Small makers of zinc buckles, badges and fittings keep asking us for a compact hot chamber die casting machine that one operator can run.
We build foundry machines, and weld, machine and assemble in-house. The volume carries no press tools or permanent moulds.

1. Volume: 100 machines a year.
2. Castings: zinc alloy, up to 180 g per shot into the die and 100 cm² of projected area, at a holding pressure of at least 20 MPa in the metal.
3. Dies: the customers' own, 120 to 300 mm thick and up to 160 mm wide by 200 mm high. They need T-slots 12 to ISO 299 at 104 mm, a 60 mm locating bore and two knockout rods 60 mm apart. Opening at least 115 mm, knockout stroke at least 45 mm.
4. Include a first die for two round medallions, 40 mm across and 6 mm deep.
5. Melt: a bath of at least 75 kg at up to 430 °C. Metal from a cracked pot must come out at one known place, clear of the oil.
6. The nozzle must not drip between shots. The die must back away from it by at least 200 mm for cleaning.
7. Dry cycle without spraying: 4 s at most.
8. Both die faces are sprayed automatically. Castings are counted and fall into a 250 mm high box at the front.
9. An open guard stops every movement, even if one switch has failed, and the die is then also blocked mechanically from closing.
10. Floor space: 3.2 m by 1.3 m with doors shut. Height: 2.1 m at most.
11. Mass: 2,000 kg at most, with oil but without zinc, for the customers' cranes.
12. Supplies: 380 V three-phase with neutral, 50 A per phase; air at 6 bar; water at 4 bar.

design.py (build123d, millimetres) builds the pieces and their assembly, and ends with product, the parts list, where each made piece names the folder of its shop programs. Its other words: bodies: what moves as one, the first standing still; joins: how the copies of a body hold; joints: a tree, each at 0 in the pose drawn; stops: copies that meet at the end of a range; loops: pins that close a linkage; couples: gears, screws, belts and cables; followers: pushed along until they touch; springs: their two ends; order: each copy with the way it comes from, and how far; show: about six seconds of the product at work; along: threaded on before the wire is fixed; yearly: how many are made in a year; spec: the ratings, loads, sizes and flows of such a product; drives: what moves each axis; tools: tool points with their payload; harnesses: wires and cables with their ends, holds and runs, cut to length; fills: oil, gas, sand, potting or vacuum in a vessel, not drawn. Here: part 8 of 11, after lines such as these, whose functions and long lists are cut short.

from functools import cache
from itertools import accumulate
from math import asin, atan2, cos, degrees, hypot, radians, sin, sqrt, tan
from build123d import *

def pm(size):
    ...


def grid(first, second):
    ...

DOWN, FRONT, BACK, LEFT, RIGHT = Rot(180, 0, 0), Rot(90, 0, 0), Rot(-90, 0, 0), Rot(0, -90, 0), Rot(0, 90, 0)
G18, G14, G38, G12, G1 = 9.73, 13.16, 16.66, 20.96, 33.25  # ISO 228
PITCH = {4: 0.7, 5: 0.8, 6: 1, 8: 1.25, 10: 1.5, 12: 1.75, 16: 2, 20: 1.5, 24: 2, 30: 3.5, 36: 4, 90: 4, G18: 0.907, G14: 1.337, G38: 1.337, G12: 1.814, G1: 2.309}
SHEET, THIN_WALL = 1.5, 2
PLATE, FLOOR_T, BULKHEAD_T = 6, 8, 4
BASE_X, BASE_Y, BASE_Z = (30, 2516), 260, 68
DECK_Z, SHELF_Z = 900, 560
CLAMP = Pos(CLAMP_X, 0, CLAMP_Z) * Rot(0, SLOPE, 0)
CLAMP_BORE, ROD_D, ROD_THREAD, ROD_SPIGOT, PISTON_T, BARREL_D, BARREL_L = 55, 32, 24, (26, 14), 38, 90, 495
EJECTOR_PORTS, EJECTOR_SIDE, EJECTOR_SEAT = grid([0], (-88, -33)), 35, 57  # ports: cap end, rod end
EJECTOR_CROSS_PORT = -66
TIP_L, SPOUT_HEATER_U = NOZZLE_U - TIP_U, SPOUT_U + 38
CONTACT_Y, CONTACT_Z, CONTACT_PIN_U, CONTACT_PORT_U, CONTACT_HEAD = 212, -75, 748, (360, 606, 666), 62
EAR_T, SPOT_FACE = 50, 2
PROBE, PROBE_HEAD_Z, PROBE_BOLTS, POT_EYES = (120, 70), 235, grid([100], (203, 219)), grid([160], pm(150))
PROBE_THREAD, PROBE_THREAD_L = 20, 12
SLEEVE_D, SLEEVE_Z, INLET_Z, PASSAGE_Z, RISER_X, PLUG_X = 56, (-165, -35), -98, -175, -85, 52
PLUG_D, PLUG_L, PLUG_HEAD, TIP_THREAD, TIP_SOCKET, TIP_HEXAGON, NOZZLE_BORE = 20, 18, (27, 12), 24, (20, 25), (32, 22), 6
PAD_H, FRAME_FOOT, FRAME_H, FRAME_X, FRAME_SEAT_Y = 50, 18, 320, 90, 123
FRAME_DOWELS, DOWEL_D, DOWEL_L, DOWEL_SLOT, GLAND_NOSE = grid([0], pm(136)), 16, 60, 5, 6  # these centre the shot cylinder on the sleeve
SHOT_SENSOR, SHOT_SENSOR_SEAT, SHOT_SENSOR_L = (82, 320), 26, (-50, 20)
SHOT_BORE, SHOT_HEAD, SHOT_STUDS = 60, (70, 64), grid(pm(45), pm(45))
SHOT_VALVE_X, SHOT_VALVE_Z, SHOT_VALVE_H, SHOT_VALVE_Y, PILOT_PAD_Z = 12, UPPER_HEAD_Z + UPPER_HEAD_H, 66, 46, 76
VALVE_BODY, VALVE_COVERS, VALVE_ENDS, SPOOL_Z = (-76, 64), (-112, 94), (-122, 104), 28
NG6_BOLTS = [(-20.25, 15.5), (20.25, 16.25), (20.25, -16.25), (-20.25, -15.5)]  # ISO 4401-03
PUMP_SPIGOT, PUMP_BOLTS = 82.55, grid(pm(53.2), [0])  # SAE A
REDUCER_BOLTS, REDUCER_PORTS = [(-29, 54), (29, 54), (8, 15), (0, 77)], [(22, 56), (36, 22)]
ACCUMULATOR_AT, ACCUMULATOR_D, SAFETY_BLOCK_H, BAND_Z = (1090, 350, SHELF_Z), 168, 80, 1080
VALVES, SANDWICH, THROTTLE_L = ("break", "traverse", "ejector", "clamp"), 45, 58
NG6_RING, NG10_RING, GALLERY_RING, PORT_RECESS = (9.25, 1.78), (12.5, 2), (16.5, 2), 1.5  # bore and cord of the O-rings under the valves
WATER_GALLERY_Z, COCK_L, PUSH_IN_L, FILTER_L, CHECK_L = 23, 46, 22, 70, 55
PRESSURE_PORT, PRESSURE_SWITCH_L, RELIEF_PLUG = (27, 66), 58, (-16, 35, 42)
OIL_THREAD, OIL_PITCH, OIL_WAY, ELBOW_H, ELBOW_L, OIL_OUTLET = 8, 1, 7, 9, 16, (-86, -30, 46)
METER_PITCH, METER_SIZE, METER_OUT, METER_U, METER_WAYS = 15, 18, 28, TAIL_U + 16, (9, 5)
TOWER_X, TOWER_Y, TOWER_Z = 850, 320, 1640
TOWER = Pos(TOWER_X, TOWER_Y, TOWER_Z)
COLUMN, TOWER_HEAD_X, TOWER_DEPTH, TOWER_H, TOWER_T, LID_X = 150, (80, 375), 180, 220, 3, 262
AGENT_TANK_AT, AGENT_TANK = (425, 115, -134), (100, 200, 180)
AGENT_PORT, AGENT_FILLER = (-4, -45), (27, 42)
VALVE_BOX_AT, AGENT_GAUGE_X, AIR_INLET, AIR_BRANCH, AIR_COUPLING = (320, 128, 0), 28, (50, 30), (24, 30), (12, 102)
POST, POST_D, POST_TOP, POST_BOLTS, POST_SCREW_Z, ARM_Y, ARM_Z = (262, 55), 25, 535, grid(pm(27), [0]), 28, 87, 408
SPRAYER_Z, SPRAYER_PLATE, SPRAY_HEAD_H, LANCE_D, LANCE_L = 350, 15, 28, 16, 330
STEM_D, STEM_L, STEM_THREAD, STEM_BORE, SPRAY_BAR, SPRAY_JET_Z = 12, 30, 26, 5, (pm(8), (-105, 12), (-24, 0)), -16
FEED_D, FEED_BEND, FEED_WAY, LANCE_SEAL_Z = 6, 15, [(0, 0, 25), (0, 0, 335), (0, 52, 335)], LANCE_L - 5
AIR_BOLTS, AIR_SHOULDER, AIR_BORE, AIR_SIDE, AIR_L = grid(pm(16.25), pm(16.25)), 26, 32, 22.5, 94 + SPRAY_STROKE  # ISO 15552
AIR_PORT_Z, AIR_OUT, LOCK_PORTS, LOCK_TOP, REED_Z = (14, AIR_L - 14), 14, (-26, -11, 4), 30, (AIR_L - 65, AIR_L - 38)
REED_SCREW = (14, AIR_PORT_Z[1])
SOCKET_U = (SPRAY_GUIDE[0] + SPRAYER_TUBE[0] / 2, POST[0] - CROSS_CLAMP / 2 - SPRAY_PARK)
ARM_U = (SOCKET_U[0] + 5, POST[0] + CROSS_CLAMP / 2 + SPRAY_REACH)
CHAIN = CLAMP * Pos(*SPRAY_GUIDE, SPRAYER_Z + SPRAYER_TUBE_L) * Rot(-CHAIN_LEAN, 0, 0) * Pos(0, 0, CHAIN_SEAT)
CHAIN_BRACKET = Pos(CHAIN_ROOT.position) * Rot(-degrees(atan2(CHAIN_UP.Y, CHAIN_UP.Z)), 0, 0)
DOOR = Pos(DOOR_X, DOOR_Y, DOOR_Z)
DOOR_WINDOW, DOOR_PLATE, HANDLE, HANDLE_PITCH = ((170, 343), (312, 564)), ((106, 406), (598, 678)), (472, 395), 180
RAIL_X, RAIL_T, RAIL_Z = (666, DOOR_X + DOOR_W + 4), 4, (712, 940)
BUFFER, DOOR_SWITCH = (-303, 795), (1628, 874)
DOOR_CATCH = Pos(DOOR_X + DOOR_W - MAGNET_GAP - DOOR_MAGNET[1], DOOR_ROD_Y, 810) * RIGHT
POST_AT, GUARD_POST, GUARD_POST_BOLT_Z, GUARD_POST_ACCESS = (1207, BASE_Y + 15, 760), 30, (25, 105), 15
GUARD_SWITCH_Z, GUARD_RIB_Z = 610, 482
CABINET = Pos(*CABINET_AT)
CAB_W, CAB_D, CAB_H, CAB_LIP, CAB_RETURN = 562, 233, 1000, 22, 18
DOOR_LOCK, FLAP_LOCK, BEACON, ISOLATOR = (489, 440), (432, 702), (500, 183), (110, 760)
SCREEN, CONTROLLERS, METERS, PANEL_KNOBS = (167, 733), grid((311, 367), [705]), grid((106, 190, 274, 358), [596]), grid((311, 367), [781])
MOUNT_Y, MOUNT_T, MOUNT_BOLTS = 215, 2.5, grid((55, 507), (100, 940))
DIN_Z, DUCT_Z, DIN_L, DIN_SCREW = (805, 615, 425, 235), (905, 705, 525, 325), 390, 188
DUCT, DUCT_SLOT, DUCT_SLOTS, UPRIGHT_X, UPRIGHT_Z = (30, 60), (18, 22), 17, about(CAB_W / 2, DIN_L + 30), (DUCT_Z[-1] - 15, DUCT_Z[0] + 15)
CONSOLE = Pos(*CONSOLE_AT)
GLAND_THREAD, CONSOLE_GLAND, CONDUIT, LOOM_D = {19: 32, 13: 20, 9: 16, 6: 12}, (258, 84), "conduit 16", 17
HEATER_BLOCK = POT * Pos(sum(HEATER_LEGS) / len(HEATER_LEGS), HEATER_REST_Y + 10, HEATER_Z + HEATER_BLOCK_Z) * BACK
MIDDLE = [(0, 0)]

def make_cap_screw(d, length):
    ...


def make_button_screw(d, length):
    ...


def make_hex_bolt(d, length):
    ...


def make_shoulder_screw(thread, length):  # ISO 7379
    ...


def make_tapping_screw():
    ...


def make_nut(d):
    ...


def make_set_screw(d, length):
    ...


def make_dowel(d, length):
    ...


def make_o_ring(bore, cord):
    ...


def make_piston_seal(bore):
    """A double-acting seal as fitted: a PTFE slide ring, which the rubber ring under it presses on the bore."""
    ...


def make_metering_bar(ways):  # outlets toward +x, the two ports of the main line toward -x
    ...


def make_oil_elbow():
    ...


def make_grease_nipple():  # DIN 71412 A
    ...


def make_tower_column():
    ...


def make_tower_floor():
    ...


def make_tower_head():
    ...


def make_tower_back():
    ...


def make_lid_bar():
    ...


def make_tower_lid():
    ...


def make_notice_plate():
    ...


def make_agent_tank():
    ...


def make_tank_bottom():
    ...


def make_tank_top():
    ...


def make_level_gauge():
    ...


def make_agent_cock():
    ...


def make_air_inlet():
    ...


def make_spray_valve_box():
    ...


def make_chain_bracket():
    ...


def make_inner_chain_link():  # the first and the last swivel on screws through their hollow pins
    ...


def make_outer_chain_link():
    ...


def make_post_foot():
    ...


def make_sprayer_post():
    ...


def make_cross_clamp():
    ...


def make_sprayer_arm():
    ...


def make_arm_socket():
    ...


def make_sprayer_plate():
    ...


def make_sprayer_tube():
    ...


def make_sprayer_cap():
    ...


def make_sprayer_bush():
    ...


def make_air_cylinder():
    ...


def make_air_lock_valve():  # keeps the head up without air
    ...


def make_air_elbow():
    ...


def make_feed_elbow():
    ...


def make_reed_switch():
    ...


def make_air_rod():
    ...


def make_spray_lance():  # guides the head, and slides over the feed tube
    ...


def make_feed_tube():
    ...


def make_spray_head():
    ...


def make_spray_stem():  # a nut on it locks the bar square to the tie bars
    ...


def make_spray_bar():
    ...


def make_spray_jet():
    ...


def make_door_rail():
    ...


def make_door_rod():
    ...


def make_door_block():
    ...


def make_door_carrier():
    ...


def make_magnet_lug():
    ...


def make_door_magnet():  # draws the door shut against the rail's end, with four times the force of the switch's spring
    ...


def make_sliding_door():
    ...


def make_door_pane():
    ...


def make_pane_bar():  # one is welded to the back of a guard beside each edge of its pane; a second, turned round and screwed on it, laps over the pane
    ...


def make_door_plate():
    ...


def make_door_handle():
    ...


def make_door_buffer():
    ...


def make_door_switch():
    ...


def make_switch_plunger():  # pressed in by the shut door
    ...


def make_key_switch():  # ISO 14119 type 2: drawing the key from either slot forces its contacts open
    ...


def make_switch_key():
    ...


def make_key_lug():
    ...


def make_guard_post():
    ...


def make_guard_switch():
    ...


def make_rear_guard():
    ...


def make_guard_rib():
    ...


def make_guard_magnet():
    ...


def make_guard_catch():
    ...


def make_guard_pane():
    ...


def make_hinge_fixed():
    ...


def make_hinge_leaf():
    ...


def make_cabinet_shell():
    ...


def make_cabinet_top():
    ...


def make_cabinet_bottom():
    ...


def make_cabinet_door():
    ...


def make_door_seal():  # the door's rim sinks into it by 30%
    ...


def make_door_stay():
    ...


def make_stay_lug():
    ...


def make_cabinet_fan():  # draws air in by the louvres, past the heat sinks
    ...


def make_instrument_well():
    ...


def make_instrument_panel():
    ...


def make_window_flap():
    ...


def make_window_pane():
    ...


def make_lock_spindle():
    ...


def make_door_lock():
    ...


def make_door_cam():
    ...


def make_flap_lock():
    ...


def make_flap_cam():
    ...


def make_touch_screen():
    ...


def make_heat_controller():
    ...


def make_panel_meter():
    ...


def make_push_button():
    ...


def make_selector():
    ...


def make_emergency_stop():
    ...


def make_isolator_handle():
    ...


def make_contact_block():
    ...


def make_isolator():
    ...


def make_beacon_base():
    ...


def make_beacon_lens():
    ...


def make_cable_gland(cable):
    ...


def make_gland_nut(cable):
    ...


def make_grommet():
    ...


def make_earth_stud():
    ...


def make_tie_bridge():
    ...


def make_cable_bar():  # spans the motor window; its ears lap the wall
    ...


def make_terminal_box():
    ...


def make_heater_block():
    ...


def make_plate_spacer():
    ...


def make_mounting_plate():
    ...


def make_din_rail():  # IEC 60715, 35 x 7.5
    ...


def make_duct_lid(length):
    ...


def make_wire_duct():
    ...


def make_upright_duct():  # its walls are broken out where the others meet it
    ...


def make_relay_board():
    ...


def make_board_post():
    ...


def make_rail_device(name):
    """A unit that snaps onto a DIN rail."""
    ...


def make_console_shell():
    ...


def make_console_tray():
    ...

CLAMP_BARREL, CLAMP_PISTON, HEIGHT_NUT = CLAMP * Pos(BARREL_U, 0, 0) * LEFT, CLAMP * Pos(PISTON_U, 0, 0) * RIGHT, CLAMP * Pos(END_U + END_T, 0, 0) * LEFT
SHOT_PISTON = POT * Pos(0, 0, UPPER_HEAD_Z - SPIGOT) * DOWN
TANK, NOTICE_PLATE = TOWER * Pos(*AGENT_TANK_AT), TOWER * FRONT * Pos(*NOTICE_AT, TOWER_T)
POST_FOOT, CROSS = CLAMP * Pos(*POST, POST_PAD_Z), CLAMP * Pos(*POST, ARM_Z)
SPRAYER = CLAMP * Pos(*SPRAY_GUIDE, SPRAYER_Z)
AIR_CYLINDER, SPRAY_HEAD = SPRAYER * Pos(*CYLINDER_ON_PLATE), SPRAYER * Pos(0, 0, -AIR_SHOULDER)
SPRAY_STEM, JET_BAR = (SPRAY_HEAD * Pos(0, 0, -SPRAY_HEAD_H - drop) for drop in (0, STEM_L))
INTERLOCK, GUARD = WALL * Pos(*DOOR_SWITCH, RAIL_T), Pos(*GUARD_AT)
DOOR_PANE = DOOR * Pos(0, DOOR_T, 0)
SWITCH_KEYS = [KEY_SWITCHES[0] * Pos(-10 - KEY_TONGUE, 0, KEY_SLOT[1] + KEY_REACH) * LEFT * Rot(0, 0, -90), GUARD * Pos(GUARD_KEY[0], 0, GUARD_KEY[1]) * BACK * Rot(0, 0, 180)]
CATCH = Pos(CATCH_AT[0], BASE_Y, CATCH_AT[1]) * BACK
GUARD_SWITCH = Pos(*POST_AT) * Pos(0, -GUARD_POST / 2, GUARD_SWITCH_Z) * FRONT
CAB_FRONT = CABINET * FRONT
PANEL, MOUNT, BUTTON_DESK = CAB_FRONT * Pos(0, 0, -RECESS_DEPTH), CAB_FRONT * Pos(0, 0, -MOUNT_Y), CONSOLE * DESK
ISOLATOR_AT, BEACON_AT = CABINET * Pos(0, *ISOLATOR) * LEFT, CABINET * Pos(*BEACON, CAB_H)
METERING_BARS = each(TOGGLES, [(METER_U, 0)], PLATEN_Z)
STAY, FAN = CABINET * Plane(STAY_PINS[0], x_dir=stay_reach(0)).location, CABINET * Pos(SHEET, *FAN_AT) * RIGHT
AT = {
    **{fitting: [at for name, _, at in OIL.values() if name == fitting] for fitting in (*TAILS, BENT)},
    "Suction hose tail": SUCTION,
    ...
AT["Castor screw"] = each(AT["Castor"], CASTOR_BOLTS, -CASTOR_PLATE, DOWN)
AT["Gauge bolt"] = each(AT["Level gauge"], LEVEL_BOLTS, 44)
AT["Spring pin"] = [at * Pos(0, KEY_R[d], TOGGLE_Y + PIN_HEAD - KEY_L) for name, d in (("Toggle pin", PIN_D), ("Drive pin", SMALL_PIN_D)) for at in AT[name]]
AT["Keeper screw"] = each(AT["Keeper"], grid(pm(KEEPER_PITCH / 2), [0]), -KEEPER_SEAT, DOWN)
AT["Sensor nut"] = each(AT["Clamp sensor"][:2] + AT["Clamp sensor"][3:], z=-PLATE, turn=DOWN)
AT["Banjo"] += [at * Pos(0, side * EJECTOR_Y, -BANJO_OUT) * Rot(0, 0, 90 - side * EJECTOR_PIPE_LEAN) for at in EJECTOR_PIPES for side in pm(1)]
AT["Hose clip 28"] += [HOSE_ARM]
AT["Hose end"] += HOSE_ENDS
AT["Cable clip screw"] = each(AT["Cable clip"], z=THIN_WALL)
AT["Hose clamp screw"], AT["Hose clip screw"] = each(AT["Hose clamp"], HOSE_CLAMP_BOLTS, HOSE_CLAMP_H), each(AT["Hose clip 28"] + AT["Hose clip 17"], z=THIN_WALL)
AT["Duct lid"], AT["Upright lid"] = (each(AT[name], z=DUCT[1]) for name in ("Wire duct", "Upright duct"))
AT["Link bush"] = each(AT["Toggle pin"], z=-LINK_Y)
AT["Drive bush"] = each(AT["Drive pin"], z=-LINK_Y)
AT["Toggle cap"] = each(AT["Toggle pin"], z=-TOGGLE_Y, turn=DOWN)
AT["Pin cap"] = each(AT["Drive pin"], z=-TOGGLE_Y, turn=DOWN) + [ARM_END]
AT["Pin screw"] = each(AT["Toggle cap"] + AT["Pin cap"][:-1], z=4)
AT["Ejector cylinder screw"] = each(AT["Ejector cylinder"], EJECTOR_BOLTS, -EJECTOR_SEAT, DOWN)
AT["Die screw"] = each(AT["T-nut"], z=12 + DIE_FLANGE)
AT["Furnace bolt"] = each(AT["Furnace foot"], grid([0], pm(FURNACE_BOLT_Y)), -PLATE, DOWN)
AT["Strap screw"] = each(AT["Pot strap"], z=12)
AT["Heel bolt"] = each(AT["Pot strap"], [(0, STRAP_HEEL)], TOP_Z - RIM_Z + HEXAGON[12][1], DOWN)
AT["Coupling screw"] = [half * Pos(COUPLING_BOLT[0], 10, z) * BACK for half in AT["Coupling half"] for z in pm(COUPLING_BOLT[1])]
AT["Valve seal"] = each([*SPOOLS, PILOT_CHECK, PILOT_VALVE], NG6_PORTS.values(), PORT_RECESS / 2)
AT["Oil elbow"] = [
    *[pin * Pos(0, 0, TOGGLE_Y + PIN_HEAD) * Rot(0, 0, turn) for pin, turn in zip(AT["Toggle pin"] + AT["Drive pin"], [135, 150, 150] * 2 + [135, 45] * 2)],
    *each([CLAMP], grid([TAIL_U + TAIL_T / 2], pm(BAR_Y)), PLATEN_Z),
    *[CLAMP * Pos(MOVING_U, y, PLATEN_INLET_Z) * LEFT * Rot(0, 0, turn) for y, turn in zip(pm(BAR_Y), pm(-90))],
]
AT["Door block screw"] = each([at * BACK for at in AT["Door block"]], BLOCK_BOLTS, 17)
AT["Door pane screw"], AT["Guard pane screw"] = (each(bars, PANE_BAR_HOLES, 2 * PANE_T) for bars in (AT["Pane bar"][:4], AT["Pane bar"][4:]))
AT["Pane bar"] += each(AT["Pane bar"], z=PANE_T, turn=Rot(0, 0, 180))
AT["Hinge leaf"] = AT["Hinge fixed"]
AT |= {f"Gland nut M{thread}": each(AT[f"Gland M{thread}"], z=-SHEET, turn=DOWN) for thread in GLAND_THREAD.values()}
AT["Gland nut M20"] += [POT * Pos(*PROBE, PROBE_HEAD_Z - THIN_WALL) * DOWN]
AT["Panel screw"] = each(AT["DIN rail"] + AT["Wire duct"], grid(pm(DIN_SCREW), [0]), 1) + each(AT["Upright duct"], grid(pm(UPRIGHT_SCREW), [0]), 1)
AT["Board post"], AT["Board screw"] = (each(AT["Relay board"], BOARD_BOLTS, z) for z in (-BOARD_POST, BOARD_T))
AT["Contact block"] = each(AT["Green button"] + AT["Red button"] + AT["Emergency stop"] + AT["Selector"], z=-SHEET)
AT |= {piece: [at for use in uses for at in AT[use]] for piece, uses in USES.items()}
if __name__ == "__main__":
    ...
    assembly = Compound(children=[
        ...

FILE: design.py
        METERING_BARS[1] * make_metering_bar(METER_WAYS[1]),  # Lower metering bar-1
        *[at * make_oil_elbow() for at in AT["Oil elbow"]],  # Oil elbow
        *[at * make_grease_nipple() for at in AT["Grease nipple"]],  # Grease nipple
        # Tower and sprayer
        Pos(TOWER_X + COLUMN / 2, TOWER_Y + COLUMN / 2, SHELF_Z) * make_tower_column(),  # Tower column-1
        TOWER * make_tower_floor(),  # Tower floor-1
        TOWER * make_tower_head(),  # Tower head-1
        TOWER * Pos(0, TOWER_DEPTH, 0) * make_tower_back(),  # Tower back-1
        *[at * make_lid_bar() for at in AT["Lid bar"]],  # Lid bar
        TOWER * Pos(0, 0, TOWER_H) * make_tower_lid(),  # Tower lid-1
        NOTICE_PLATE * make_notice_plate(),  # Notice plate-1
        TANK * make_agent_tank(),  # Agent tank-1
        TANK * Pos(0, 0, -PLATE) * make_tank_bottom(),  # Tank bottom-1
        TANK * Pos(0, 0, AGENT_TANK[2]) * make_tank_top(),  # Tank top-1
        *[at * make_level_gauge() for at in AT["Level gauge"]],  # Level gauge
        *[at * make_hex_bolt(10, 60) for at in AT["Gauge bolt"]],  # Gauge bolt
        TANK * Pos(*AGENT_PORT, AGENT_TANK[2] + PLATE) * make_agent_cock(),  # Agent cock-1
        TOWER * Pos(*AIR_INLET) * make_air_inlet(),  # Air inlet-1
        TOWER * Pos(*VALVE_BOX_AT) * make_spray_valve_box(),  # Spray valve box-1
        CHAIN_BRACKET * make_chain_bracket(),  # Chain bracket-1
        *[at * make_inner_chain_link() for at in AT["Inner chain link"]],  # Inner chain link
        *[at * make_outer_chain_link() for at in AT["Outer chain link"]],  # Outer chain link
        POST_FOOT * make_post_foot(),  # Post foot-1
        POST_FOOT * make_sprayer_post(),  # Sprayer post-1
        CROSS * make_cross_clamp(),  # Cross clamp-1
        CLAMP * Pos(ARM_U[0], ARM_Y, ARM_Z) * RIGHT * make_sprayer_arm(),  # Sprayer arm-1
        CLAMP * Pos(SOCKET_U[0], ARM_Y, ARM_Z) * make_arm_socket(),  # Arm socket-1
        SPRAYER * make_sprayer_plate(),  # Sprayer plate-1
        SPRAYER * make_sprayer_tube(),  # Sprayer tube-1
        SPRAYER * make_feed_tube(),  # Feed tube-1
        CHAIN * make_sprayer_cap(),  # Sprayer cap-1
        SPRAYER * Pos(0, 0, -SPRAYER_PLATE) * make_sprayer_bush(),  # Sprayer bush-1
        AIR_CYLINDER * make_air_cylinder(),  # Air cylinder-1
        *[at * make_air_lock_valve() for at in AT["Air lock valve"]],  # Air lock valve
        *[at * make_air_elbow() for at in AT["Air elbow"]],  # Air elbow
        *[at * make_feed_elbow() for at in AT["Feed elbow"]],  # Feed elbow
        AIR_CYLINDER * make_reed_switch(),  # Reed switch-1
        AIR_CYLINDER * Pos(0, 0, -AIR_SHOULDER) * make_air_rod(),  # Air rod-1
        SPRAY_HEAD * make_spray_lance(),  # Spray lance-1
        SPRAY_HEAD * Pos(0, 0, LANCE_SEAL_Z) * make_o_ring(5.7, 1.5),  # Lance seal-1
        SPRAY_HEAD * make_spray_head(),  # Spray head-1
        *[at * make_nut(10) for at in AT["Spray head nut"]],  # Spray head nut
        SPRAY_STEM * make_spray_stem(),  # Spray stem-1
        JET_BAR * make_spray_bar(),  # Spray bar-1
        *[at * make_spray_jet() for at in AT["Spray jet"]],  # Spray jet
        # Guards
        Pos(RAIL_X[0], -BASE_Y, 0) * make_door_rail(),  # Door rail-1
        *[at * make_door_rod() for at in AT["Door rod"]],  # Door rod
        Pos(RAIL_X[0] + RAIL_T, *BUFFER) * RIGHT * make_door_buffer(),  # Door buffer-1
        INTERLOCK * make_door_switch(),  # Door switch-1
        *[at * make_key_switch() for at in AT["Key switch"]],  # Key switch
        *[at * make_switch_key() for at in AT["Switch key"]],  # Switch key
        SWITCH_KEYS[0] * make_key_lug(),  # Key lug-1
        DOOR * make_sliding_door(),  # Sliding door-1
        *[at * make_door_carrier() for at in AT["Door carrier"]],  # Door carrier
        DOOR_CATCH * make_magnet_lug(),  # Magnet lug-1
        DOOR_CATCH * make_door_magnet(),  # Door magnet-1
        *[at * make_door_block() for at in AT["Door block"]],  # Door block
        DOOR_PANE * make_door_pane(),  # Door pane-1
        *[at * make_pane_bar() for at in AT["Pane bar"]],  # Pane bar
        DOOR * Pos(0, -1, 0) * make_door_plate(),  # Door plate-1
        DOOR * Pos(HANDLE[0], 0, HANDLE[1]) * make_door_handle(),  # Door handle-1
        Pos(*POST_AT) * make_guard_post(),  # Guard post-1
        GUARD_SWITCH * make_guard_switch(),  # Guard switch-1
        GUARD * make_rear_guard(),  # Rear guard-1
        GUARD * Pos(0, -SHEET, GUARD_RIB_Z) * make_guard_rib(),  # Guard rib-1
        *[at * make_guard_magnet() for at in AT["Magnet screw"]],  # Guard magnet
        CATCH * make_guard_catch(),  # Guard catch-1
        INTERLOCK * make_switch_plunger(),  # Switch plunger-1
        GUARD * make_guard_pane(),  # Guard pane-1
        *[at * make_hinge_fixed() for at in AT["Hinge fixed"]],  # Hinge fixed
        *[at * make_hinge_leaf() for at in AT["Hinge leaf"]],  # Hinge leaf
        # Cabinet and console
        CABINET * make_cabinet_shell(),  # Cabinet shell-1
        CABINET * Pos(0, 0, CAB_H) * make_cabinet_top(),  # Cabinet top-1
        CABINET * make_cabinet_bottom(),  # Cabinet bottom-1
        *[at * make_cable_gland(19) for at in AT["Gland M32"]],  # Gland M32
        *[at * make_cable_gland(13) for at in AT["Gland M20"]],  # Gland M20
        *[at * make_cable_gland(9) for at in AT["Gland M16"]],  # Gland M16
        *[at * make_cable_gland(6) for at in AT["Gland M12"]],  # Gland M12
        *[at * make_gland_nut(19) for at in AT["Gland nut M32"]],  # Gland nut M32
        *[at * make_gland_nut(13) for at in AT["Gland nut M20"]],  # Gland nut M20
        *[at * make_gland_nut(9) for at in AT["Gland nut M16"]],  # Gland nut M16
        *[at * make_gland_nut(6) for at in AT["Gland nut M12"]],  # Gland nut M12
        *[at * make_grommet() for at in AT["Grommet"]],  # Grommet
        *[at * make_earth_stud() for at in AT["Earth stud"]],  # Earth stud
        *[at * make_tie_bridge() for at in AT["Tie bridge"]],  # Tie bridge
        *[at * make_cable_bar() for at in AT["Cable bar"]],  # Cable bar
        *[at * make_terminal_box() for at in AT["Terminal box"]],  # Terminal box
        HEATER_BLOCK * make_heater_block(),  # Heater block-1
        BEACON_AT * make_beacon_base(),  # Beacon base-1
        BEACON_AT * Pos(0, 0, 48) * make_beacon_lens(),  # Beacon lens-1
        ISOLATOR_AT * make_isolator_handle(),  # Isolator handle-1
        ISOLATOR_AT * Pos(0, 0, -SHEET) * make_isolator(),  # Isolator-1
        *[at * make_plate_spacer() for at in AT["Plate spacer"]],  # Plate spacer
        CABINET * Pos(0, MOUNT_Y, 0) * make_mounting_plate(),  # Mounting plate-1
        *[at * make_din_rail() for at in AT["DIN rail"]],  # DIN rail
        *[at * make_wire_duct() for at in AT["Wire duct"]],  # Wire duct
        *[at * make_upright_duct() for at in AT["Upright duct"]],  # Upright duct
        *[at * make_duct_lid(DIN_L) for at in AT["Duct lid"]],  # Duct lid
        *[at * make_duct_lid(UPRIGHT_Z[1] - UPRIGHT_Z[0]) for at in AT["Upright lid"]],  # Upright lid
        FAN * make_cabinet_fan(),  # Cabinet fan-1
        *[at * make_board_post() for at in AT["Board post"]],  # Board post
        *[at * make_relay_board() for at in AT["Relay board"]],  # Relay board
        *[at * make_rail_device("Power breaker") for at in AT["Power breaker"]],  # Power breaker
        *[at * make_rail_device("Control breaker") for at in AT["Control breaker"]],  # Control breaker
        *[at * make_rail_device("Signal breaker") for at in AT["Signal breaker"]],  # Signal breaker
        *[at * make_rail_device("Power supply") for at in AT["Power supply"]],  # Power supply
        *[at * make_rail_device("Safety relay") for at in AT["Safety relay"]],  # Safety relay
        *[at * make_rail_device("Controller") for at in AT["Controller"]],  # Controller
        *[at * make_rail_device("Contactor") for at in AT["Contactor"]],  # Contactor
        *[at * make_rail_device("Bath relay") for at in AT["Bath relay"]],  # Bath relay
        *[at * make_rail_device("Heater relay") for at in AT["Heater relay"]],  # Heater relay
        *[at * make_rail_device("Terminal strip") for at in AT["Terminal strip"]],  # Terminal strip
        CABINET * make_cabinet_door(),  # Cabinet door-1
        CABINET * make_door_seal(),  # Door seal-1
        *[at * make_stay_lug() for at in AT["Stay lug"]],  # Stay lug
        STAY * make_door_stay(),  # Door stay-1
        CABINET * make_instrument_well(),  # Instrument well-1
        CABINET * make_instrument_panel(),  # Instrument panel-1
        CABINET * make_window_flap(),  # Window flap-1
        CABINET * Pos(0, SHEET, 0) * make_window_pane(),  # Window pane-1
        CAB_FRONT * Pos(*DOOR_LOCK) * make_door_lock(),  # Door lock-1
        CAB_FRONT * Pos(*DOOR_LOCK) * make_lock_spindle(),  # Door spindle-1
        CAB_FRONT * Pos(*DOOR_LOCK) * make_door_cam(),  # Door cam-1
        CAB_FRONT * Pos(*FLAP_LOCK) * make_flap_lock(),  # Flap lock-1
        CAB_FRONT * Pos(*FLAP_LOCK) * make_lock_spindle(),  # Flap spindle-1
        CAB_FRONT * Pos(*FLAP_LOCK) * make_flap_cam(),  # Flap cam-1
        PANEL * Pos(*SCREEN) * make_touch_screen(),  # Touch screen-1
        *[at * make_heat_controller() for at in AT["Heat controller"]],  # Heat controller
        *[at * make_panel_meter() for at in AT["Panel meter"]],  # Panel meter
        CONSOLE * make_console_tray(),  # Console tray-1
        CONSOLE * make_console_shell(),  # Console shell-1
        *[at * make_push_button() for at in AT["Green button"]],  # Green button
        *[at * make_push_button() for at in AT["Red button"]],  # Red button
        *[at * make_emergency_stop() for at in AT["Emergency stop"]],  # Emergency stop
        *[at * make_selector() for at in AT["Selector"]],  # Selector
        *[at * make_contact_block() for at in AT["Contact block"]],  # Contact block
        # Standard parts with several uses
        *[at * make_cap_screw(4, 30) for at in AT["Cap screw M4x30"]],  # Cap screw M4x30
        *[at * make_cap_screw(5, 25) for at in AT["Cap screw M5x25"]],  # Cap screw M5x25
        *[at * make_cap_screw(5, 45) for at in AT["Cap screw M5x45"]],  # Cap screw M5x45
        *[at * make_cap_screw(6, 10) for at in AT["Cap screw M6x10"]],  # Cap screw M6x10
        *[at * make_cap_screw(6, 25) for at in AT["Cap screw M6x25"]],  # Cap screw M6x25
        *[at * make_cap_screw(6, 50) for at in AT["Cap screw M6x50"]],  # Cap screw M6x50
        *[at * make_cap_screw(8, 25) for at in AT["Cap screw M8x25"]],  # Cap screw M8x25
        *[at * make_cap_screw(8, 70) for at in AT["Cap screw M8x70"]],  # Cap screw M8x70
        *[at * make_cap_screw(10, 35) for at in AT["Cap screw M10x35"]],  # Cap screw M10x35
        *[at * make_cap_screw(12, 25) for at in AT["Cap screw M12x25"]],  # Cap screw M12x25
        *[at * make_cap_screw(12, 50) for at in AT["Cap screw M12x50"]],  # Cap screw M12x50
        *[at * make_cap_screw(12, 90) for at in AT["Cap screw M12x90"]],  # Cap screw M12x90
        *[at * make_hex_bolt(10, 25) for at in AT["Bolt M10x25"]],  # Bolt M10x25
        *[at * make_hex_bolt(12, 80) for at in AT["Bolt M12x80"]],  # Bolt M12x80
        *[at * make_button_screw(4, 8) for at in AT["Button screw M4x8"]],  # Button screw M4x8
        *[at * make_button_screw(5, 10) for at in AT["Button screw M5x10"]],  # Button screw M5x10
        *[at * make_button_screw(8, 16) for at in AT["Button screw M8x16"]],  # Button screw M8x16
        *[at * make_set_screw(6, 10) for at in AT["Set screw M6x10"]],  # Set screw M6x10
        *[at * make_set_screw(10, 12) for at in AT["Set screw M10x12"]],  # Set screw M10x12
        *[at * make_nut(12) for at in AT["Nut M12"]],  # Nut M12
        *[at * make_tapping_screw() for at in AT["Tapping screw"]],  # Tapping screw
        *[at * make_shoulder_screw(8, 5) for at in AT["Shoulder screw M8"]],  # Shoulder screw M8
        *[at * make_dowel(DOWEL_D, DOWEL_L) for at in AT["Dowel pin"]],  # Dowel pin
        *[at * make_o_ring(*NG10_RING) for at in AT["Shot port seal"]],  # Shot port seal
        *[at * make_o_ring(*GALLERY_RING) for at in AT["Large port seal"]],  # Large port seal
        *[at * make_o_ring(47.5, 4) for at in AT["Gland seal"]],  # Gland seal
        *[at * make_o_ring(52.5, 4) for at in AT["Barrel seal"]],  # Barrel seal
        CLAMP_PISTON * Pos(0, 0, PISTON_T / 2) * make_piston_seal(CLAMP_BORE),  # Clamp piston seal-1
        SHOT_PISTON * Pos(0, 0, PISTON_T / 2) * make_piston_seal(SHOT_BORE),  # Shot piston seal-1
    ])


# ---------------------------------------------------------------- Product
S235, DC01, C45, ALLOY, H13 = "mild steel S235", "steel DC01", "steel C45", "alloy steel 42CrMo4", "tool steel H13"
IRON, BRONZE, STAINLESS, FIBRE = "ductile iron GJS-600", "bronze CuSn12", "stainless steel 304", "ceramic fibre board"
S355, FKM, NITRIDED = "structural steel S355", "rubber FKM", "dark grey steel"
BLUE, YELLOW, RED, WHITE = "#0e5a92 paint", "#f9c500 paint", "#d93814 paint", "#e2e3dd paint"
SILVER, WASH, BLACK, GREY, BLACKENED = "#c6c6cb paint", "#e6e8ee paint", "#1e1e1c paint", "#3d3c3e paint", "blackened steel"


def made(material, finish, threads=None):
    return {"material": material, "finish": finish, **({"threads": threads} if threads else {})}


def bought(name, finish=None, grams=None, threads=None, **more):
    return {key: value for key, value in dict(bought=name, finish=finish, grams=grams, threads=threads, **more).items() if value}


def female(d, pitch, start, end, places=MIDDLE, axis="z"):
    def point(place, along):
        return [*place[: "xyz".index(axis)], along, *place["xyz".index(axis) :]]

    return [{"male": False, "d": d, "pitch": pitch, "from": point(place, start), "to": point(place, end)} for place in places]


def pipe_thread(d, *where):
    return female(d, PITCH[d], *where)


def male(d, pitch, start, end):
    return [{**thread, "male": True} for thread in female(d, pitch, start, end)]


def pipe_stud(d, length):
    return male(d, PITCH[d], 0, -length)


# All bought hydraulics are ordered for HFDU 46, also where the name doesn't say so
PIECES = {
    # Base
    "Base floor": made(S235, BLUE),
    "Base front": made(S235, BLUE),
    "Base back": made(S235, BLUE),
    "Bulkhead": made(S235, BLUE),
    "Tank wall": made(S235, BLUE),
    "Tank baffle": made(S235, BLUE),
    "Return boss": made(S235, BLUE),
    "Blind boss": made(S235, BLUE),
    "Strainer flange": made(S235, BLUE),
    "Gauge pad": made(S235, BLUE),
    "Filler socket": made(S235, BLUE),
    "Sill": made(S235, BLUE),
    "Deck": made(S235, BLUE),
    "Drop slide": made(S235, BLUE),
    "Furnace shelf": made(S235, BLUE),
    "Bed side": made(S235, BLUE),
    "Sensor lug": made(S235, BLUE),
    "Hose arm": made(S235, BLUE),
    "Anchor foot": made(S235, BLUE),
    "Motor plate": made(S235, BLUE),
    "Cabinet shelf": made(S235, BLUE),
    "Rear shelf": made(S235, BLUE),
    "Console bracket": made(S235, BLUE),
    "Cross bar": made(S235, BLUE),
    "Chute": made(S235, BLUE),
    "Flap lug": made(S235, BLUE),
    "Flap bar": made(STAINLESS, "stainless steel"),
    "Chute flap": made(STAINLESS, "stainless steel"),
    "Castor": bought("low machine castor 54 mm, 600 kg, with brake", BLACK, 900),
    "Cleanout gasket": made(FKM, "black rubber"),
    "Cleanout cover": made(S235, BLUE),
    "Dial plate": made(S235, WHITE),
    "Oil dial": bought("capillary dial thermometer 88 mm, G1/2", "stainless steel", 250, pipe_stud(G12, 14)),  # its bulb hangs in the oil on 0.6 m of capillary
    "Breather": bought("filler plug G1 with sintered breather", "brass", 110, pipe_stud(G1, 9)),
    "Drop counter": bought("photoelectric switch 24 V, range 400 mm, in a terminal box 74 x 90", "light grey plastic", 200),
    "Slideway": made(C45, "steel"),
    # Clamp
    "End plate": made(IRON, BLACK),
    "Tail platen": made(IRON, RED),
    "Link housing": made(IRON, RED),
    "Toggle eye": made(C45, RED),
    "Fork cheek": made(C45, RED),
    "Moving platen": made(C45, RED),
    "Fixed platen": made(C45, RED),
    "Head plate": made(IRON, RED),
    "Tie bar": made(ALLOY, "chrome"),
    "Bar spacer": made(ALLOY, "chrome"),
    "End nut": bought("ISO4032 M36", BLACKENED),
    "Tail bush": made(BRONZE, "bronze"),
    "Platen bush": made(BRONZE, "bronze"),
    "Tail wiper": bought("metal-cased wiper 60 x 70 x 7", "black rubber", 22, material="rubber NBR"),
    "Platen wiper": bought("metal-cased wiper 40 x 50 x 7", "black rubber", 15, material="rubber NBR"),
    "Keeper": made(C45, BLACKENED),
    "Rear link": made(C45, RED),
    "Front link": made(C45, RED),
    "Drive link": made(C45, RED),
    "Link bush": made("bearing steel 100Cr6", "steel"),
    "Drive bush": made(BRONZE, "bronze"),
    "Toggle pin": made(ALLOY, "steel"),
    "Drive pin": made(ALLOY, "steel"),
    "Spring pin": bought("slotted spring pin ISO 8752 4 x 12", BLACKENED, 1),
    "Toggle cap": made(S235, BLACKENED),
    "Pin cap": made(S235, BLACKENED),
    "Crosshead": made(C45, BLACKENED),
    "Guide bush": made(BRONZE, "bronze"),
    "Guide rod": made(ALLOY, "chrome"),
    "Switch flag": made(DC01, "zinc steel"),

    "Clamp barrel": made(S355, BLACKENED),
    "Height screw": made(C45, BLACKENED),
    "Clamp gland": made(BRONZE, "bronze"),
    "Clamp piston": made(C45, "steel"),
    "Clamp rod": made(C45, "chrome"),
    "Spigot seal": bought("ORING 22.4x2", material=FKM),
    "Clamp guide ring": bought("split guide ring 55 x 52 x 6, bronze-filled PTFE", "brown plastic", 4, material="PTFE", flexible=True),
    "Rod seal": bought("U-ring rod seal 32 x 40 x 6", "brown rubber", 4, material=FKM),
    "Rod wiper": bought("double-lip rod wiper 32 x 40 x 4", "brown rubber", 3, material=FKM),
    "Height nut": made(IRON, BLACKENED),
    "Height ring": made(S235, BLACKENED),
    "Height lock pad": made("brass C360", "brass"),
    "Ratchet spacer": made(S235, BLACKENED),
    "Ratchet bar": made(ALLOY, BLACKENED),
    "Safety pawl": made(ALLOY, BLACKENED),
    "Pawl pin": bought("shoulder screw ISO 7379 16 x 25, M12", BLACKENED, 85, pipe_stud(12, 16)),
    "Pawl solenoid": bought("push solenoid 24 V 8 W, 5 N over 6 mm, continuous duty", "zinc steel", 150),
    "Solenoid plunger": bought("push solenoid 24 V 8 W, 5 N over 6 mm, continuous duty", "nickel", 5),
    "Ejector cylinder": bought("hydraulic block cylinder 40/25 x 50", BLACK, 2900, pipe_thread(G38, EJECTOR_SIDE, 23, EJECTOR_PORTS, "y")
                               + [thread for side in pm(1) for thread in pipe_thread(G14, side * EJECTOR_SIDE, side * 23, [(0, EJECTOR_CROSS_PORT)], "x")]),
    "Ejector rod": bought("hydraulic block cylinder 40/25 x 50", "chrome", 550, female(12, 1.75, 0, -24)),
    "Ejector pipe": made(S235, "zinc steel"),
    "Blanking plug": bought("socket plug G3/8", BLACKENED, 18, pipe_stud(G38, 6)),
    "Ejector plate": made(ALLOY, BLACKENED),
    "Knockout rod": made(ALLOY, BLACKENED),
    "Cover die": made(H13, BLACKENED),
    "Ejector die": made(H13, BLACKENED),
    "Sprue bush": made(H13, "steel"),
    "Sprue spreader": made(H13, "steel"),
    "Retainer plate": made(C45, "steel"),
    "Pin plate": made(C45, "steel"),
    "Ejector pin": bought("nitrided ejector pin DIN 1530-A 8, cut to 59", "steel", 27, material=H13),
    "Return pin": bought("nitrided ejector pin DIN 1530-A 8, cut to 65", "steel", 30, material=H13),
    "Sprue pin": bought("nitrided ejector pin DIN 1530-A 6, cut to 81", "steel", 21, material=H13),
    "Return spring": made("spring steel", "steel"),
    "Plate guide": bought("shoulder screw ISO 7379 8 x 40, M6", BLACKENED, 23, pipe_stud(6, 10)),
    "Die plug": bought("socket plug G1/8", "brass", 6, pipe_stud(G18, 6)),
    "Die connector": bought("extended swivel push-in elbow G1/8 for 10 mm tube", "nickel", 60, pipe_stud(G18, 7)),
    "Die guide pin": made(ALLOY, "steel"),
    "T-nut": bought("T-slot nut DIN 508 M10 x 12", BLACKENED, 25, female(10, 1.5, -7, 7)),
    "Hood": made(DC01, WHITE),
    "Hood rim": made(DC01, WHITE),
    "Switch bar": made(S235, "zinc steel"),
    "Clamp sensor": bought("inductive proximity switch M12, 24 V", "nickel", 30, male(12, 1, 0, -12)),
    "Sensor nut": bought("ISO4035 M12x1"),
    "Junction box": bought("terminal box 76 x 114 x 32", "light grey plastic", 220),
    "Contact cylinder": bought("tandem hydraulic cylinder 40/22 x 200 + 30", BLACK, 5200, pipe_thread(G14, -CONTACT_HEAD / 2, 13 - CONTACT_HEAD / 2, [(u - CONTACT_PIN_U, 0) for u in CONTACT_PORT_U], "y")),
    "Contact rod": bought("tandem hydraulic cylinder 40/22 x 200 + 30", "chrome", 1200, male(16, 2, -EAR_T + 10, -EAR_T - 18)),
    "Contact nut": bought("ISO4032 M16", BLACKENED),
    "Banjo": bought("banjo elbow G1/4 with cutting ring for 12 mm pipe", "zinc steel", 120, pipe_stud(G14, 11)),
    "Pipe tee": bought("cutting ring tee for 12 mm pipe with a G3/8 socket", "zinc steel", 110, pipe_thread(G38, 24, 11, MIDDLE, "y")),
    "Pull pipe": made(S235, "zinc steel"),
    "Push pipe": made(S235, "zinc steel"),
    "Break pipe": made(S235, "zinc steel"),
    "Pull riser": made(S235, "zinc steel"),
    "Push riser": made(S235, "zinc steel"),
    "Break riser": made(S235, "zinc steel"),
    # Furnace
    "Furnace shell": made(S235, SILVER),
    "Nozzle end": made(S235, SILVER),
    "Burner end": made(S235, SILVER),
    "Trough": made(S235, SILVER),
    "Trough end": made(S235, SILVER),
    "Cylinder anchor": made(S235, SILVER),
    "Furnace top": made(S235, SILVER),
    "Furnace foot": made(S235, SILVER),
    "Floor lining": made(FIBRE, "white"),
    "Side lining": made(FIBRE, "white"),
    "End lining": made(FIBRE, "white"),
    "Burner neck": made(S235, SILVER),
    "Burner blank": made(S235, SILVER),
    "Drain hood": made(DC01, WASH),
    "Drain spout": made(S235, SILVER),
    "Drain cheek": made(DC01, WASH),
    "Corner tab": made(S235, SILVER),
    "Flue stub": made(S235, SILVER),
    "Flue": made(S235, SILVER),
    "Jack lug": made(S235, SILVER),
    "Thrust lug": made(S355, SILVER),
    "Pot pad": made("mica sheet", "#b9b6ad plastic"),
    "Pot": made("cast iron", WASH),
    "Pot strap": made(S235, BLACKENED),
    "Upper wall heater": bought("tubular heater 220 V 2 kW, 10 mm, bent for the upper wall", "stainless steel", 520),
    "Lower wall heater": bought("tubular heater 220 V 2 kW, 10 mm, bent for the lower wall", "stainless steel", 600),
    "Rear floor heater": bought("tubular heater 220 V 2 kW, 10 mm, bent for the rear floor", "stainless steel", 560),
    "Middle floor heater": bought("tubular heater 220 V 2 kW, 10 mm, bent for the middle floor", "stainless steel", 620),
    "Front floor heater": bought("tubular heater 220 V 2 kW, 10 mm, bent for the front floor", "stainless steel", 690),
    "Heater rest": made(S235, SILVER),
    "Heater clamp": made(S235, BLACKENED),
    "Heater cover": made(DC01, YELLOW),
    "Heater box": made(DC01, SILVER),
    "Probe holder": made(STAINLESS, "stainless steel"),
    "Bath probe": bought("duplex type K thermocouple in a 16 x 400 sheath, M20 x 1.5", "stainless steel", 350, male(PROBE_THREAD, 1.5, PROBE_HEAD_Z, PROBE_HEAD_Z - PROBE_THREAD_L)),
    # Shot unit
    "Gooseneck": made(IRON, WASH, pipe_thread(PLUG_D, PLUG_X, PLUG_X - PLUG_L - 3, [(0, PASSAGE_Z)], "x") + pipe_thread(PLUG_D, PAD_H, PAD_H - PLUG_L - 3, [(RISER_X, 0)])),
    "Passage plug": made(H13, "steel", pipe_stud(PLUG_D, PLUG_L)),
    "Shot sleeve": made(H13, NITRIDED),
    "Plunger": made(H13, NITRIDED),
    "Plunger ring": bought("split plunger ring 36 x 4 x 1.6 for zinc, hot-work steel, vacuum hardened and nitrided", "steel", 5, material=H13),
    "Plunger spacer": made(ALLOY, BLACKENED),
    "Coupling half": made(C45, BLACKENED),
    "Nozzle": made(H13, NITRIDED, pipe_thread(TIP_THREAD, 0, TIP_SOCKET[0])),
    "Nozzle tip": made(H13, NITRIDED, male(TIP_THREAD, PITCH[TIP_THREAD], TIP_L, TIP_L + TIP_SOCKET[0] - 3)),
    "Nozzle heater": bought("clamp-on sleeve heater 36 x 170, 220 V 1.2 kW, with thermocouple", BLACKENED, 600),
    "Spout heater": bought("clamp-on band heater 56 x 100, 220 V 1 kW, with thermocouple", BLACKENED, 700),
    "Riser heater": bought("screw-in cartridge heater 16 x 210, M20 x 1.5, heated over its last 120, 220 V 800 W, with thermocouple", "stainless steel", 260, male(PLUG_D, PITCH[PLUG_D], 0, -12)),
    "Shot frame": made(IRON, BLACK),
    "Shot sensor": bought("inductive proximity switch M12 for 180 C, 24 V", "nickel", 45, male(12, 1, 0, SHOT_SENSOR_L[0])),
    "Lower head": made(C45, BLACK),
    "Shot barrel": made(C45, BLACK),
    "Upper head": made(C45, BLACK),
    "Transfer tube": made(S235, BLACK),
    "Shot gland": made(BRONZE, "bronze"),
    "Cartridge seal": bought("ORING 46.5x2", material=FKM),
    "Shot piston": made(C45, "steel"),
    "Shot rod": made(C45, "chrome"),
    "Shot guide ring": bought("split guide ring 60 x 57 x 6, bronze-filled PTFE", "brown plastic", 4, material="PTFE", flexible=True),
    "Shot stud": bought("ROD M12x260", BLACKENED),
    "Port plug": bought("socket plug G1/4", BLACKENED, 12, pipe_stud(G14, 6)),
    "Shot valve": bought("piloted directional valve NG10 with stroke adjusters", GREY, 6500, pipe_thread(5, PILOT_PAD_Z, PILOT_PAD_Z - 12, NG6_BOLTS)
                         + [thread for end, way in zip(VALVE_ENDS, (1, -1)) for thread in pipe_thread(12, end, end + 16 * way, [(0, SPOOL_Z)], "x")]),
    "Speed knob": bought("knurled adjusting knob M12", "aluminium", 110, male(12, 1.75, 0, -14)),
    "Pilot valve": bought("solenoid valve NG6 4/2, 24 V 30 W", GREY, 1700),
    "Hose block": made(C45, BLUE),
    "Hose end": bought("straight hose fitting G1/2, DN19, bore 14, with adaptor, swivel nut and crimp ferrule", "zinc steel", 260, pipe_stud(G12, 14)),
    "Hose elbow": bought("angled hose fitting G1/2 with crimp ferrule", "zinc steel", 260, pipe_stud(G12, 14)),
    "Return hose": bought("hydraulic hose ISO 11237 R16 DN19, 215 bar, least radius 120, 760 long, for HFDU", "black rubber", 580, material="rubber NBR"),
    "Pressure hose": bought("hydraulic hose ISO 11237 R16 DN19, 215 bar, least radius 120, 810 long, for HFDU", "black rubber", 620, material="rubber NBR"),
    "Drain pipe": made(S235, "zinc steel"),
    "Pipe union": bought("straight union G1/4 with cutting ring for 12 mm pipe", "zinc steel", 60, pipe_stud(G14, 11)),
    # Power pack
    "Motor case": bought("pump motor IEC 132M, 380 V 7.5 kW, 1440 rpm, hollow shaft", "#2f8fa6 paint", 58000, female(10, 1.5, 0, -26, PUMP_BOLTS, "y")),
    "Motor shaft": bought("pump motor IEC 132M, 380 V 7.5 kW, 1440 rpm, hollow shaft", "steel", 4000),
    "Pump body": bought("vane pump 25 cm3, SAE A, for HFDU", GREY, 8400, pipe_thread(G1, 42, 22, [(105, 0)], "x") + pipe_thread(G12, 52, 36, [(0, 105)])),
    "Pump shaft": bought("vane pump 25 cm3, SAE A, for HFDU", "steel", 500),
    "Check valve": bought("in-line check valve G1/2, free toward its stud, opens at 0.5 bar", "zinc steel", 280, pipe_stud(G12, 14) + pipe_thread(G12, CHECK_L, CHECK_L - 15)),
    "Suction strainer": bought("tank-side suction strainer G1, 100 mesh, with shut-off foot valve and gasket", "aluminium", 1400, pipe_thread(G1, -30, -18, [(0, 35)], "x")),
    "Manifold bracket": made(S235, BLUE),
    "Manifold": made(C45, BLACKENED),
    "Direction valve": bought("solenoid valve NG6 4/3, closed centre, 24 V 30 W", GREY, 2000),
    "Float valve": bought("solenoid valve NG6 4/3, A and B to tank at rest, 24 V 30 W", GREY, 2000),
    "Throttle check": bought("in-line throttle check valve G3/8, 40 L/min", "zinc steel", 220, pipe_stud(G38, 10) + pipe_thread(G38, THROTTLE_L, THROTTLE_L - 12)),
    "Pilot check": bought("sandwich pilot-operated check valve NG6, single, in B", BLACKENED, 1100),
    "Stack screw": bought("ISO4762 M5x90", BLACKENED),
    "Valve seal": bought("ORING 9.25x1.78", material=FKM),
    "Relief valve": bought("solenoid-vented cartridge relief valve M20 x 1.5, set to 80 bar, 24 V 20 W", "zinc steel", 520, male(20, 1.5, 0, -14)),
    "Low-pressure valve": bought("cartridge relief valve M20 x 1.5, switched in by its solenoid, 5 to 25 bar, set to 10 bar, 24 V 20 W", "zinc steel", 520, male(20, 1.5, 0, -14)),
    "Reducing valve": bought("pressure reducing valve 10 to 80 bar", BLUE, 2900, pipe_thread(G14, 70, 57, [(-6, 36)]) + pipe_thread(G38, -36, -24, REDUCER_PORTS, "x")),
    "Gauge cock": bought("gauge cock G1/4", "brass", 160, pipe_stud(G14, 11) + pipe_thread(G14, 58, 45)),
    "Pressure gauge": bought("pressure gauge 63 mm, 160 bar, G1/4", "stainless steel", 210, pipe_stud(G14, 11)),
    "Safety block": bought("accumulator safety block DN20 with check, relief and dump valve", BLACKENED, 4800, pipe_thread(G1, SAFETY_BLOCK_H, SAFETY_BLOCK_H - 20)
                           + pipe_thread(G38, 42, 30, grid(pm(34), [40]), "y") + pipe_thread(G12, 52, 38, [(0, 40)], "x")
                           + pipe_thread(G14, 52, 40, [PRESSURE_PORT], "x") + female(8, 1.25, 0, 22, grid(pm(40), [0]))),
    "Pressure switch": bought("pressure switch G1/4, 20 to 100 bar, 24 V", "zinc steel", 110, pipe_stud(G14, 11)),
    "Accumulator": bought("bladder accumulator 10 L, 100 bar", "#35608a paint", 31000, pipe_stud(G1, 18) + male(30, 1.5, 770, 790)),
    "Gas cap": bought("gas valve cap M30 x 1.5", "zinc steel", 300, female(30, 1.5, 0, 22)),
    "Accumulator band": bought("accumulator clamp 168", "zinc steel", 420),
    "Oil cooler": bought("shell and tube oil cooler 60 L/min", BLUE, 7000, pipe_thread(G12, 120, 105, grid(pm(160), [0]), "y") + pipe_thread(G12, 220, 205, grid([60], pm(24)), "x")),
    "Return filter": bought("spin-on return filter G1/2, 25 micron, with bypass", BLACK, 900, pipe_stud(G12, 12) + pipe_thread(G12, FILTER_L, FILTER_L - 15)),
    "Water block": made("brass C360", "brass"),
    "Water cock": bought("mini ball valve G1/2", "nickel", 110, pipe_stud(G12, 12) + pipe_thread(G12, COCK_L, COCK_L - 15)),
    "Water nipple": bought("hose nipple G1/2 for 13 mm hose", "brass", 45, pipe_stud(G12, 12)),
    "Water connector": bought("swivel push-in elbow G1/4 for 10 mm tube", "nickel", 22, pipe_stud(G14, 7)),
    "Small hose tail": bought("hose fitting G3/8, DN10, with adaptor, swivel nut and crimp ferrule", "zinc steel", 110, pipe_stud(G38, 10)),
    "Large hose tail": bought("hose fitting G1/2, DN13, with adaptor, swivel nut and crimp ferrule", "zinc steel", 190, pipe_stud(G12, 10)),
    "Suction hose tail": bought("hose nipple G1 for 32 mm hose", "zinc steel", 240, pipe_stud(G1, 10)),
    "Suction hose": bought("suction hose SAE 100 R4, 32 x 42 x 174, for HFDU", "black rubber", 190, material="rubber NBR"),
    "Suction clip": bought("worm-drive hose clip 32 to 50", "stainless steel", 28),
    "Hose clamp": bought("three-way hose clamp 17 with cover plate", "green plastic", 90, material="PP"),
    "Cable clip": bought("silicone-lined P-clip DIN 3016, 6 x 15", "zinc steel", 8),
    "Hose clip 17": bought("rubber-lined P-clip DIN 3016, 17 x 15", "zinc steel", 13),
    "Hose clip 28": bought("rubber-lined P-clip DIN 3016, 28 x 15", "zinc steel", 22),
    "Hose bend": bought("banjo hose fitting G3/8, DN10, with crimp ferrule", "zinc steel", 190, pipe_stud(G38, 10)),
    "Lubricator pump": bought("electric lubricator 2 L, 24 V 25 W", "#4d6675 paint", 2300, female(20, 1.5, 10, 0, [(56, -82)])),
    "Lubricator tank": bought("electric lubricator 2 L, 24 V 25 W", "#34343c plastic", 350),
    "Lubricator cap": bought("filler cap M20 x 1.5", "#f04a28 plastic", 12, male(20, 1.5, 0, -9)),
    "Upper metering bar": bought("oil metering bar, 9 outlets of 0.1 cm3", "aluminium", 260),
    "Lower metering bar": bought("oil metering bar, 5 outlets of 0.1 cm3", "aluminium", 160),
    "Oil elbow": bought("elbow M8 x 1 for 4 mm oil line", "brass", 14, male(OIL_THREAD, OIL_PITCH, 0, -7)),
    "Grease nipple": bought("grease nipple DIN 71412 A M8 x 1", "zinc steel", 4, male(OIL_THREAD, OIL_PITCH, 0, -5.5)),
    # Tower and sprayer
    "Tower column": made(S235, BLUE),
    "Tower floor": made(S235, BLUE),
    "Tower head": made(S235, BLUE),
    "Tower back": made(S235, BLUE),
    "Lid bar": made(S235, BLUE),
    "Tower lid": made(DC01, BLUE),
    "Notice plate": made("aluminium 5052-H32", YELLOW),
    "Agent tank": made(S235, BLUE),
    "Tank bottom": made(S235, BLUE),
    "Tank top": made(S235, BLUE),
    "Level gauge": bought("tube level gauge, 127 mm centres", "brass", 240),
    "Gauge bolt": bought("ISO4017 M10x60", BLACKENED),
    "Agent cock": bought("brass tee G1/2 on a union nut, with dip tube, ball valve and check valve", "brass", 520, pipe_stud(G12, 10)),
    "Air inlet": bought("air shut-off valve G1/4 with coupling", "brass", 190, pipe_stud(G14, 8)),
    "Spray valve box": bought("air valve set with filter regulator, 5/3 valve vented at rest, delay valve and venturi atomiser, 24 V 6 W", BLUE, 2400, female(6, 1, 0, 22, grid(pm(25), [15]))),
    "Chain bracket": made(S235, BLUE),
    "Inner chain link": bought("energy chain 28 x 36, R80, 25 links", "black plastic", 20, material="PA6-GF30"),
    "Outer chain link": bought("energy chain 28 x 36, R80, 25 links", "black plastic", 22, material="PA6-GF30"),
    "Post foot": made(S235, BLACKENED),
    "Sprayer post": made(C45, "chrome"),
    "Cross clamp": made(S235, BLACKENED),
    "Sprayer arm": made(C45, "chrome"),
    "Arm socket": made(S235, BLACK),
    "Sprayer plate": made(S235, BLACK),
    "Sprayer tube": made(S235, BLACK),
    "Feed tube": made(STAINLESS, "stainless steel"),
    "Sprayer cap": made(S235, BLACK),
    "Sprayer bush": made(BRONZE, "bronze"),
    "Air cylinder": bought("air cylinder ISO 15552 32 x 250", "aluminium", 950, female(6, 1, 0, 16, AIR_BOLTS)
                           + female(G18, PITCH[G18], AIR_SIDE, AIR_SIDE - 8, grid([0], AIR_PORT_Z), "y") + female(5, PITCH[5], AIR_SIDE, AIR_SIDE - 10, [REED_SCREW], "y")),
    "Air lock valve": bought("twin pilot check valve with throttles, G1/8 banjo", "aluminium", 130, pipe_stud(G18, 7)),
    "Air elbow": bought("push-in swivel elbow G1/8 for 8 mm tube", "nickel", 20, pipe_stud(G18, 7)),
    "Feed elbow": bought("elbow union 6 mm, cutting ring to push-in", "nickel", 16),
    "Reed switch": bought("reed switch with lug, 24 V 0.1 A, 3 m lead", "black plastic", 4),
    "Air rod": bought("air cylinder ISO 15552 32 x 250", "chrome", 340, male(10, 1.25, 0, -22)),
    "Spray lance": made(STAINLESS, "stainless steel", pipe_stud(12, 12)),
    "Lance seal": bought("O-ring 5.7 x 1.5 FKM", "black rubber", material=FKM),
    "Spray head": made("aluminium 6061-T6", "aluminium", pipe_thread(STEM_D, 0, -SPRAY_HEAD_H)),
    "Spray stem": made(STAINLESS, "stainless steel", male(STEM_D, PITCH[STEM_D], 12, 12 - STEM_THREAD) + male(10, PITCH[10], -STEM_L, -STEM_L - 10)),
    "Spray bar": made("aluminium 6061-T6", "aluminium", pipe_thread(10, 0, -11)),
    "Spray head nut": bought("ISO4032 M10x1.25"),
    "Spray jet": bought("mist nozzle M8", "brass", 8, male(8, 1.25, 0, -6)),
    # Guards
    "Door rail": made(S235, WHITE),
    "Door rod": made("hardened shaft steel", "chrome"),
    "Door buffer": bought("rubber buffer 28 x 40 on an M8 stud", "black rubber", 40, male(8, 1.25, 0, -RAIL_T)),
    "Door switch": bought("safety limit switch with plunger, 24 V", "black plastic", 90),
    "Key switch": bought("key-operated safety switch with positive opening, 24 V 3 A", "black plastic", 90),
    "Switch key": bought("angled key for the safety switch", "stainless steel", 18),
    "Key lug": made(S235, YELLOW),
    "Sliding door": made(DC01, YELLOW),
    "Door carrier": made(S235, YELLOW),
    "Magnet lug": made(S235, YELLOW),
    "Door magnet": bought("pot magnet 20 x 6 with stud M6 x 10, 60 N across 0.5 mm", "zinc steel", 16, male(6, 1, 0, -10)),
    "Door block": bought("linear ball bush block 20", "aluminium", 260),
    "Door pane": made("PC", "#c9a888 plastic"),
    "Pane bar": made(S235, YELLOW),
    "Door plate": made("aluminium 5052-H32", "aluminium"),
    "Door handle": bought("bow handle 180, M8", "black plastic", 110, female(8, 1.25, 0, -17, grid([0], pm(HANDLE_PITCH / 2)), "y")),
    "Guard post": made(S235, WHITE),
    "Guard switch": bought("magnetic safety switch 24 V", "light grey plastic", 60),
    "Rear guard": made(DC01, YELLOW),
    "Guard rib": made(S235, YELLOW),
    "Guard magnet": bought("coded magnet with M6 brass insert", "light grey plastic", 15, female(6, 1, -SHEET, -12)),
    "Guard catch": bought("magnetic door catch, 80 N", "zinc steel", 190),
    "Switch plunger": bought("safety limit switch with plunger, 24 V", "nickel", 10),
    "Guard pane": made("PC", "clear"),
    "Hinge fixed": bought("weld-on butt hinge 60", WHITE, 35, material=S235),
    "Hinge leaf": bought("weld-on butt hinge 60", WHITE, 25, material=S235),
    # Cabinet and console
    "Cabinet shell": made(DC01, WHITE),
    "Cabinet top": made(DC01, WHITE),
    "Cabinet bottom": made(DC01, WHITE),
    **{f"Gland M{thread}": bought(f"brass cable gland M{thread} x 1.5", "nickel", 2 * thread, male(thread, 1.5, 0, -8)) for thread in GLAND_THREAD.values()},
    **{f"Gland nut M{thread}": bought(f"brass lock nut M{thread} x 1.5", "nickel", thread // 3, female(thread, 1.5, 0, 5)) for thread in GLAND_THREAD.values()},
    "Grommet": bought("grommet for a 14 hole in 6 plate, bore 6", "black rubber", 3, material="silicone"),
    "Earth stud": bought("weld-on earth stud M6 with collar, nut and washers", "zinc steel", 8, material=S235),
    "Tie bridge": made(S235, BLUE),
    "Cable bar": made(S235, BLUE),
    "Terminal box": bought("terminal box 150 x 80 x 50 with 11 glands", "light grey plastic", 420),
    "Heater block": bought("steatite terminal block 12-way, 400 V 32 A", "white", 380),
    "Beacon base": bought("warning beacon 80 mm, 24 V 5 W", "white plastic", 180, female(5, 0.8, 0, 12, grid(pm(25), [0]))),
    "Beacon lens": bought("warning beacon 80 mm, 24 V 5 W", "#d4100c plastic", 70),
    "Isolator handle": bought("lockable isolator handle 22 mm", "red plastic", 70, male(22, 1, 0, -16)),
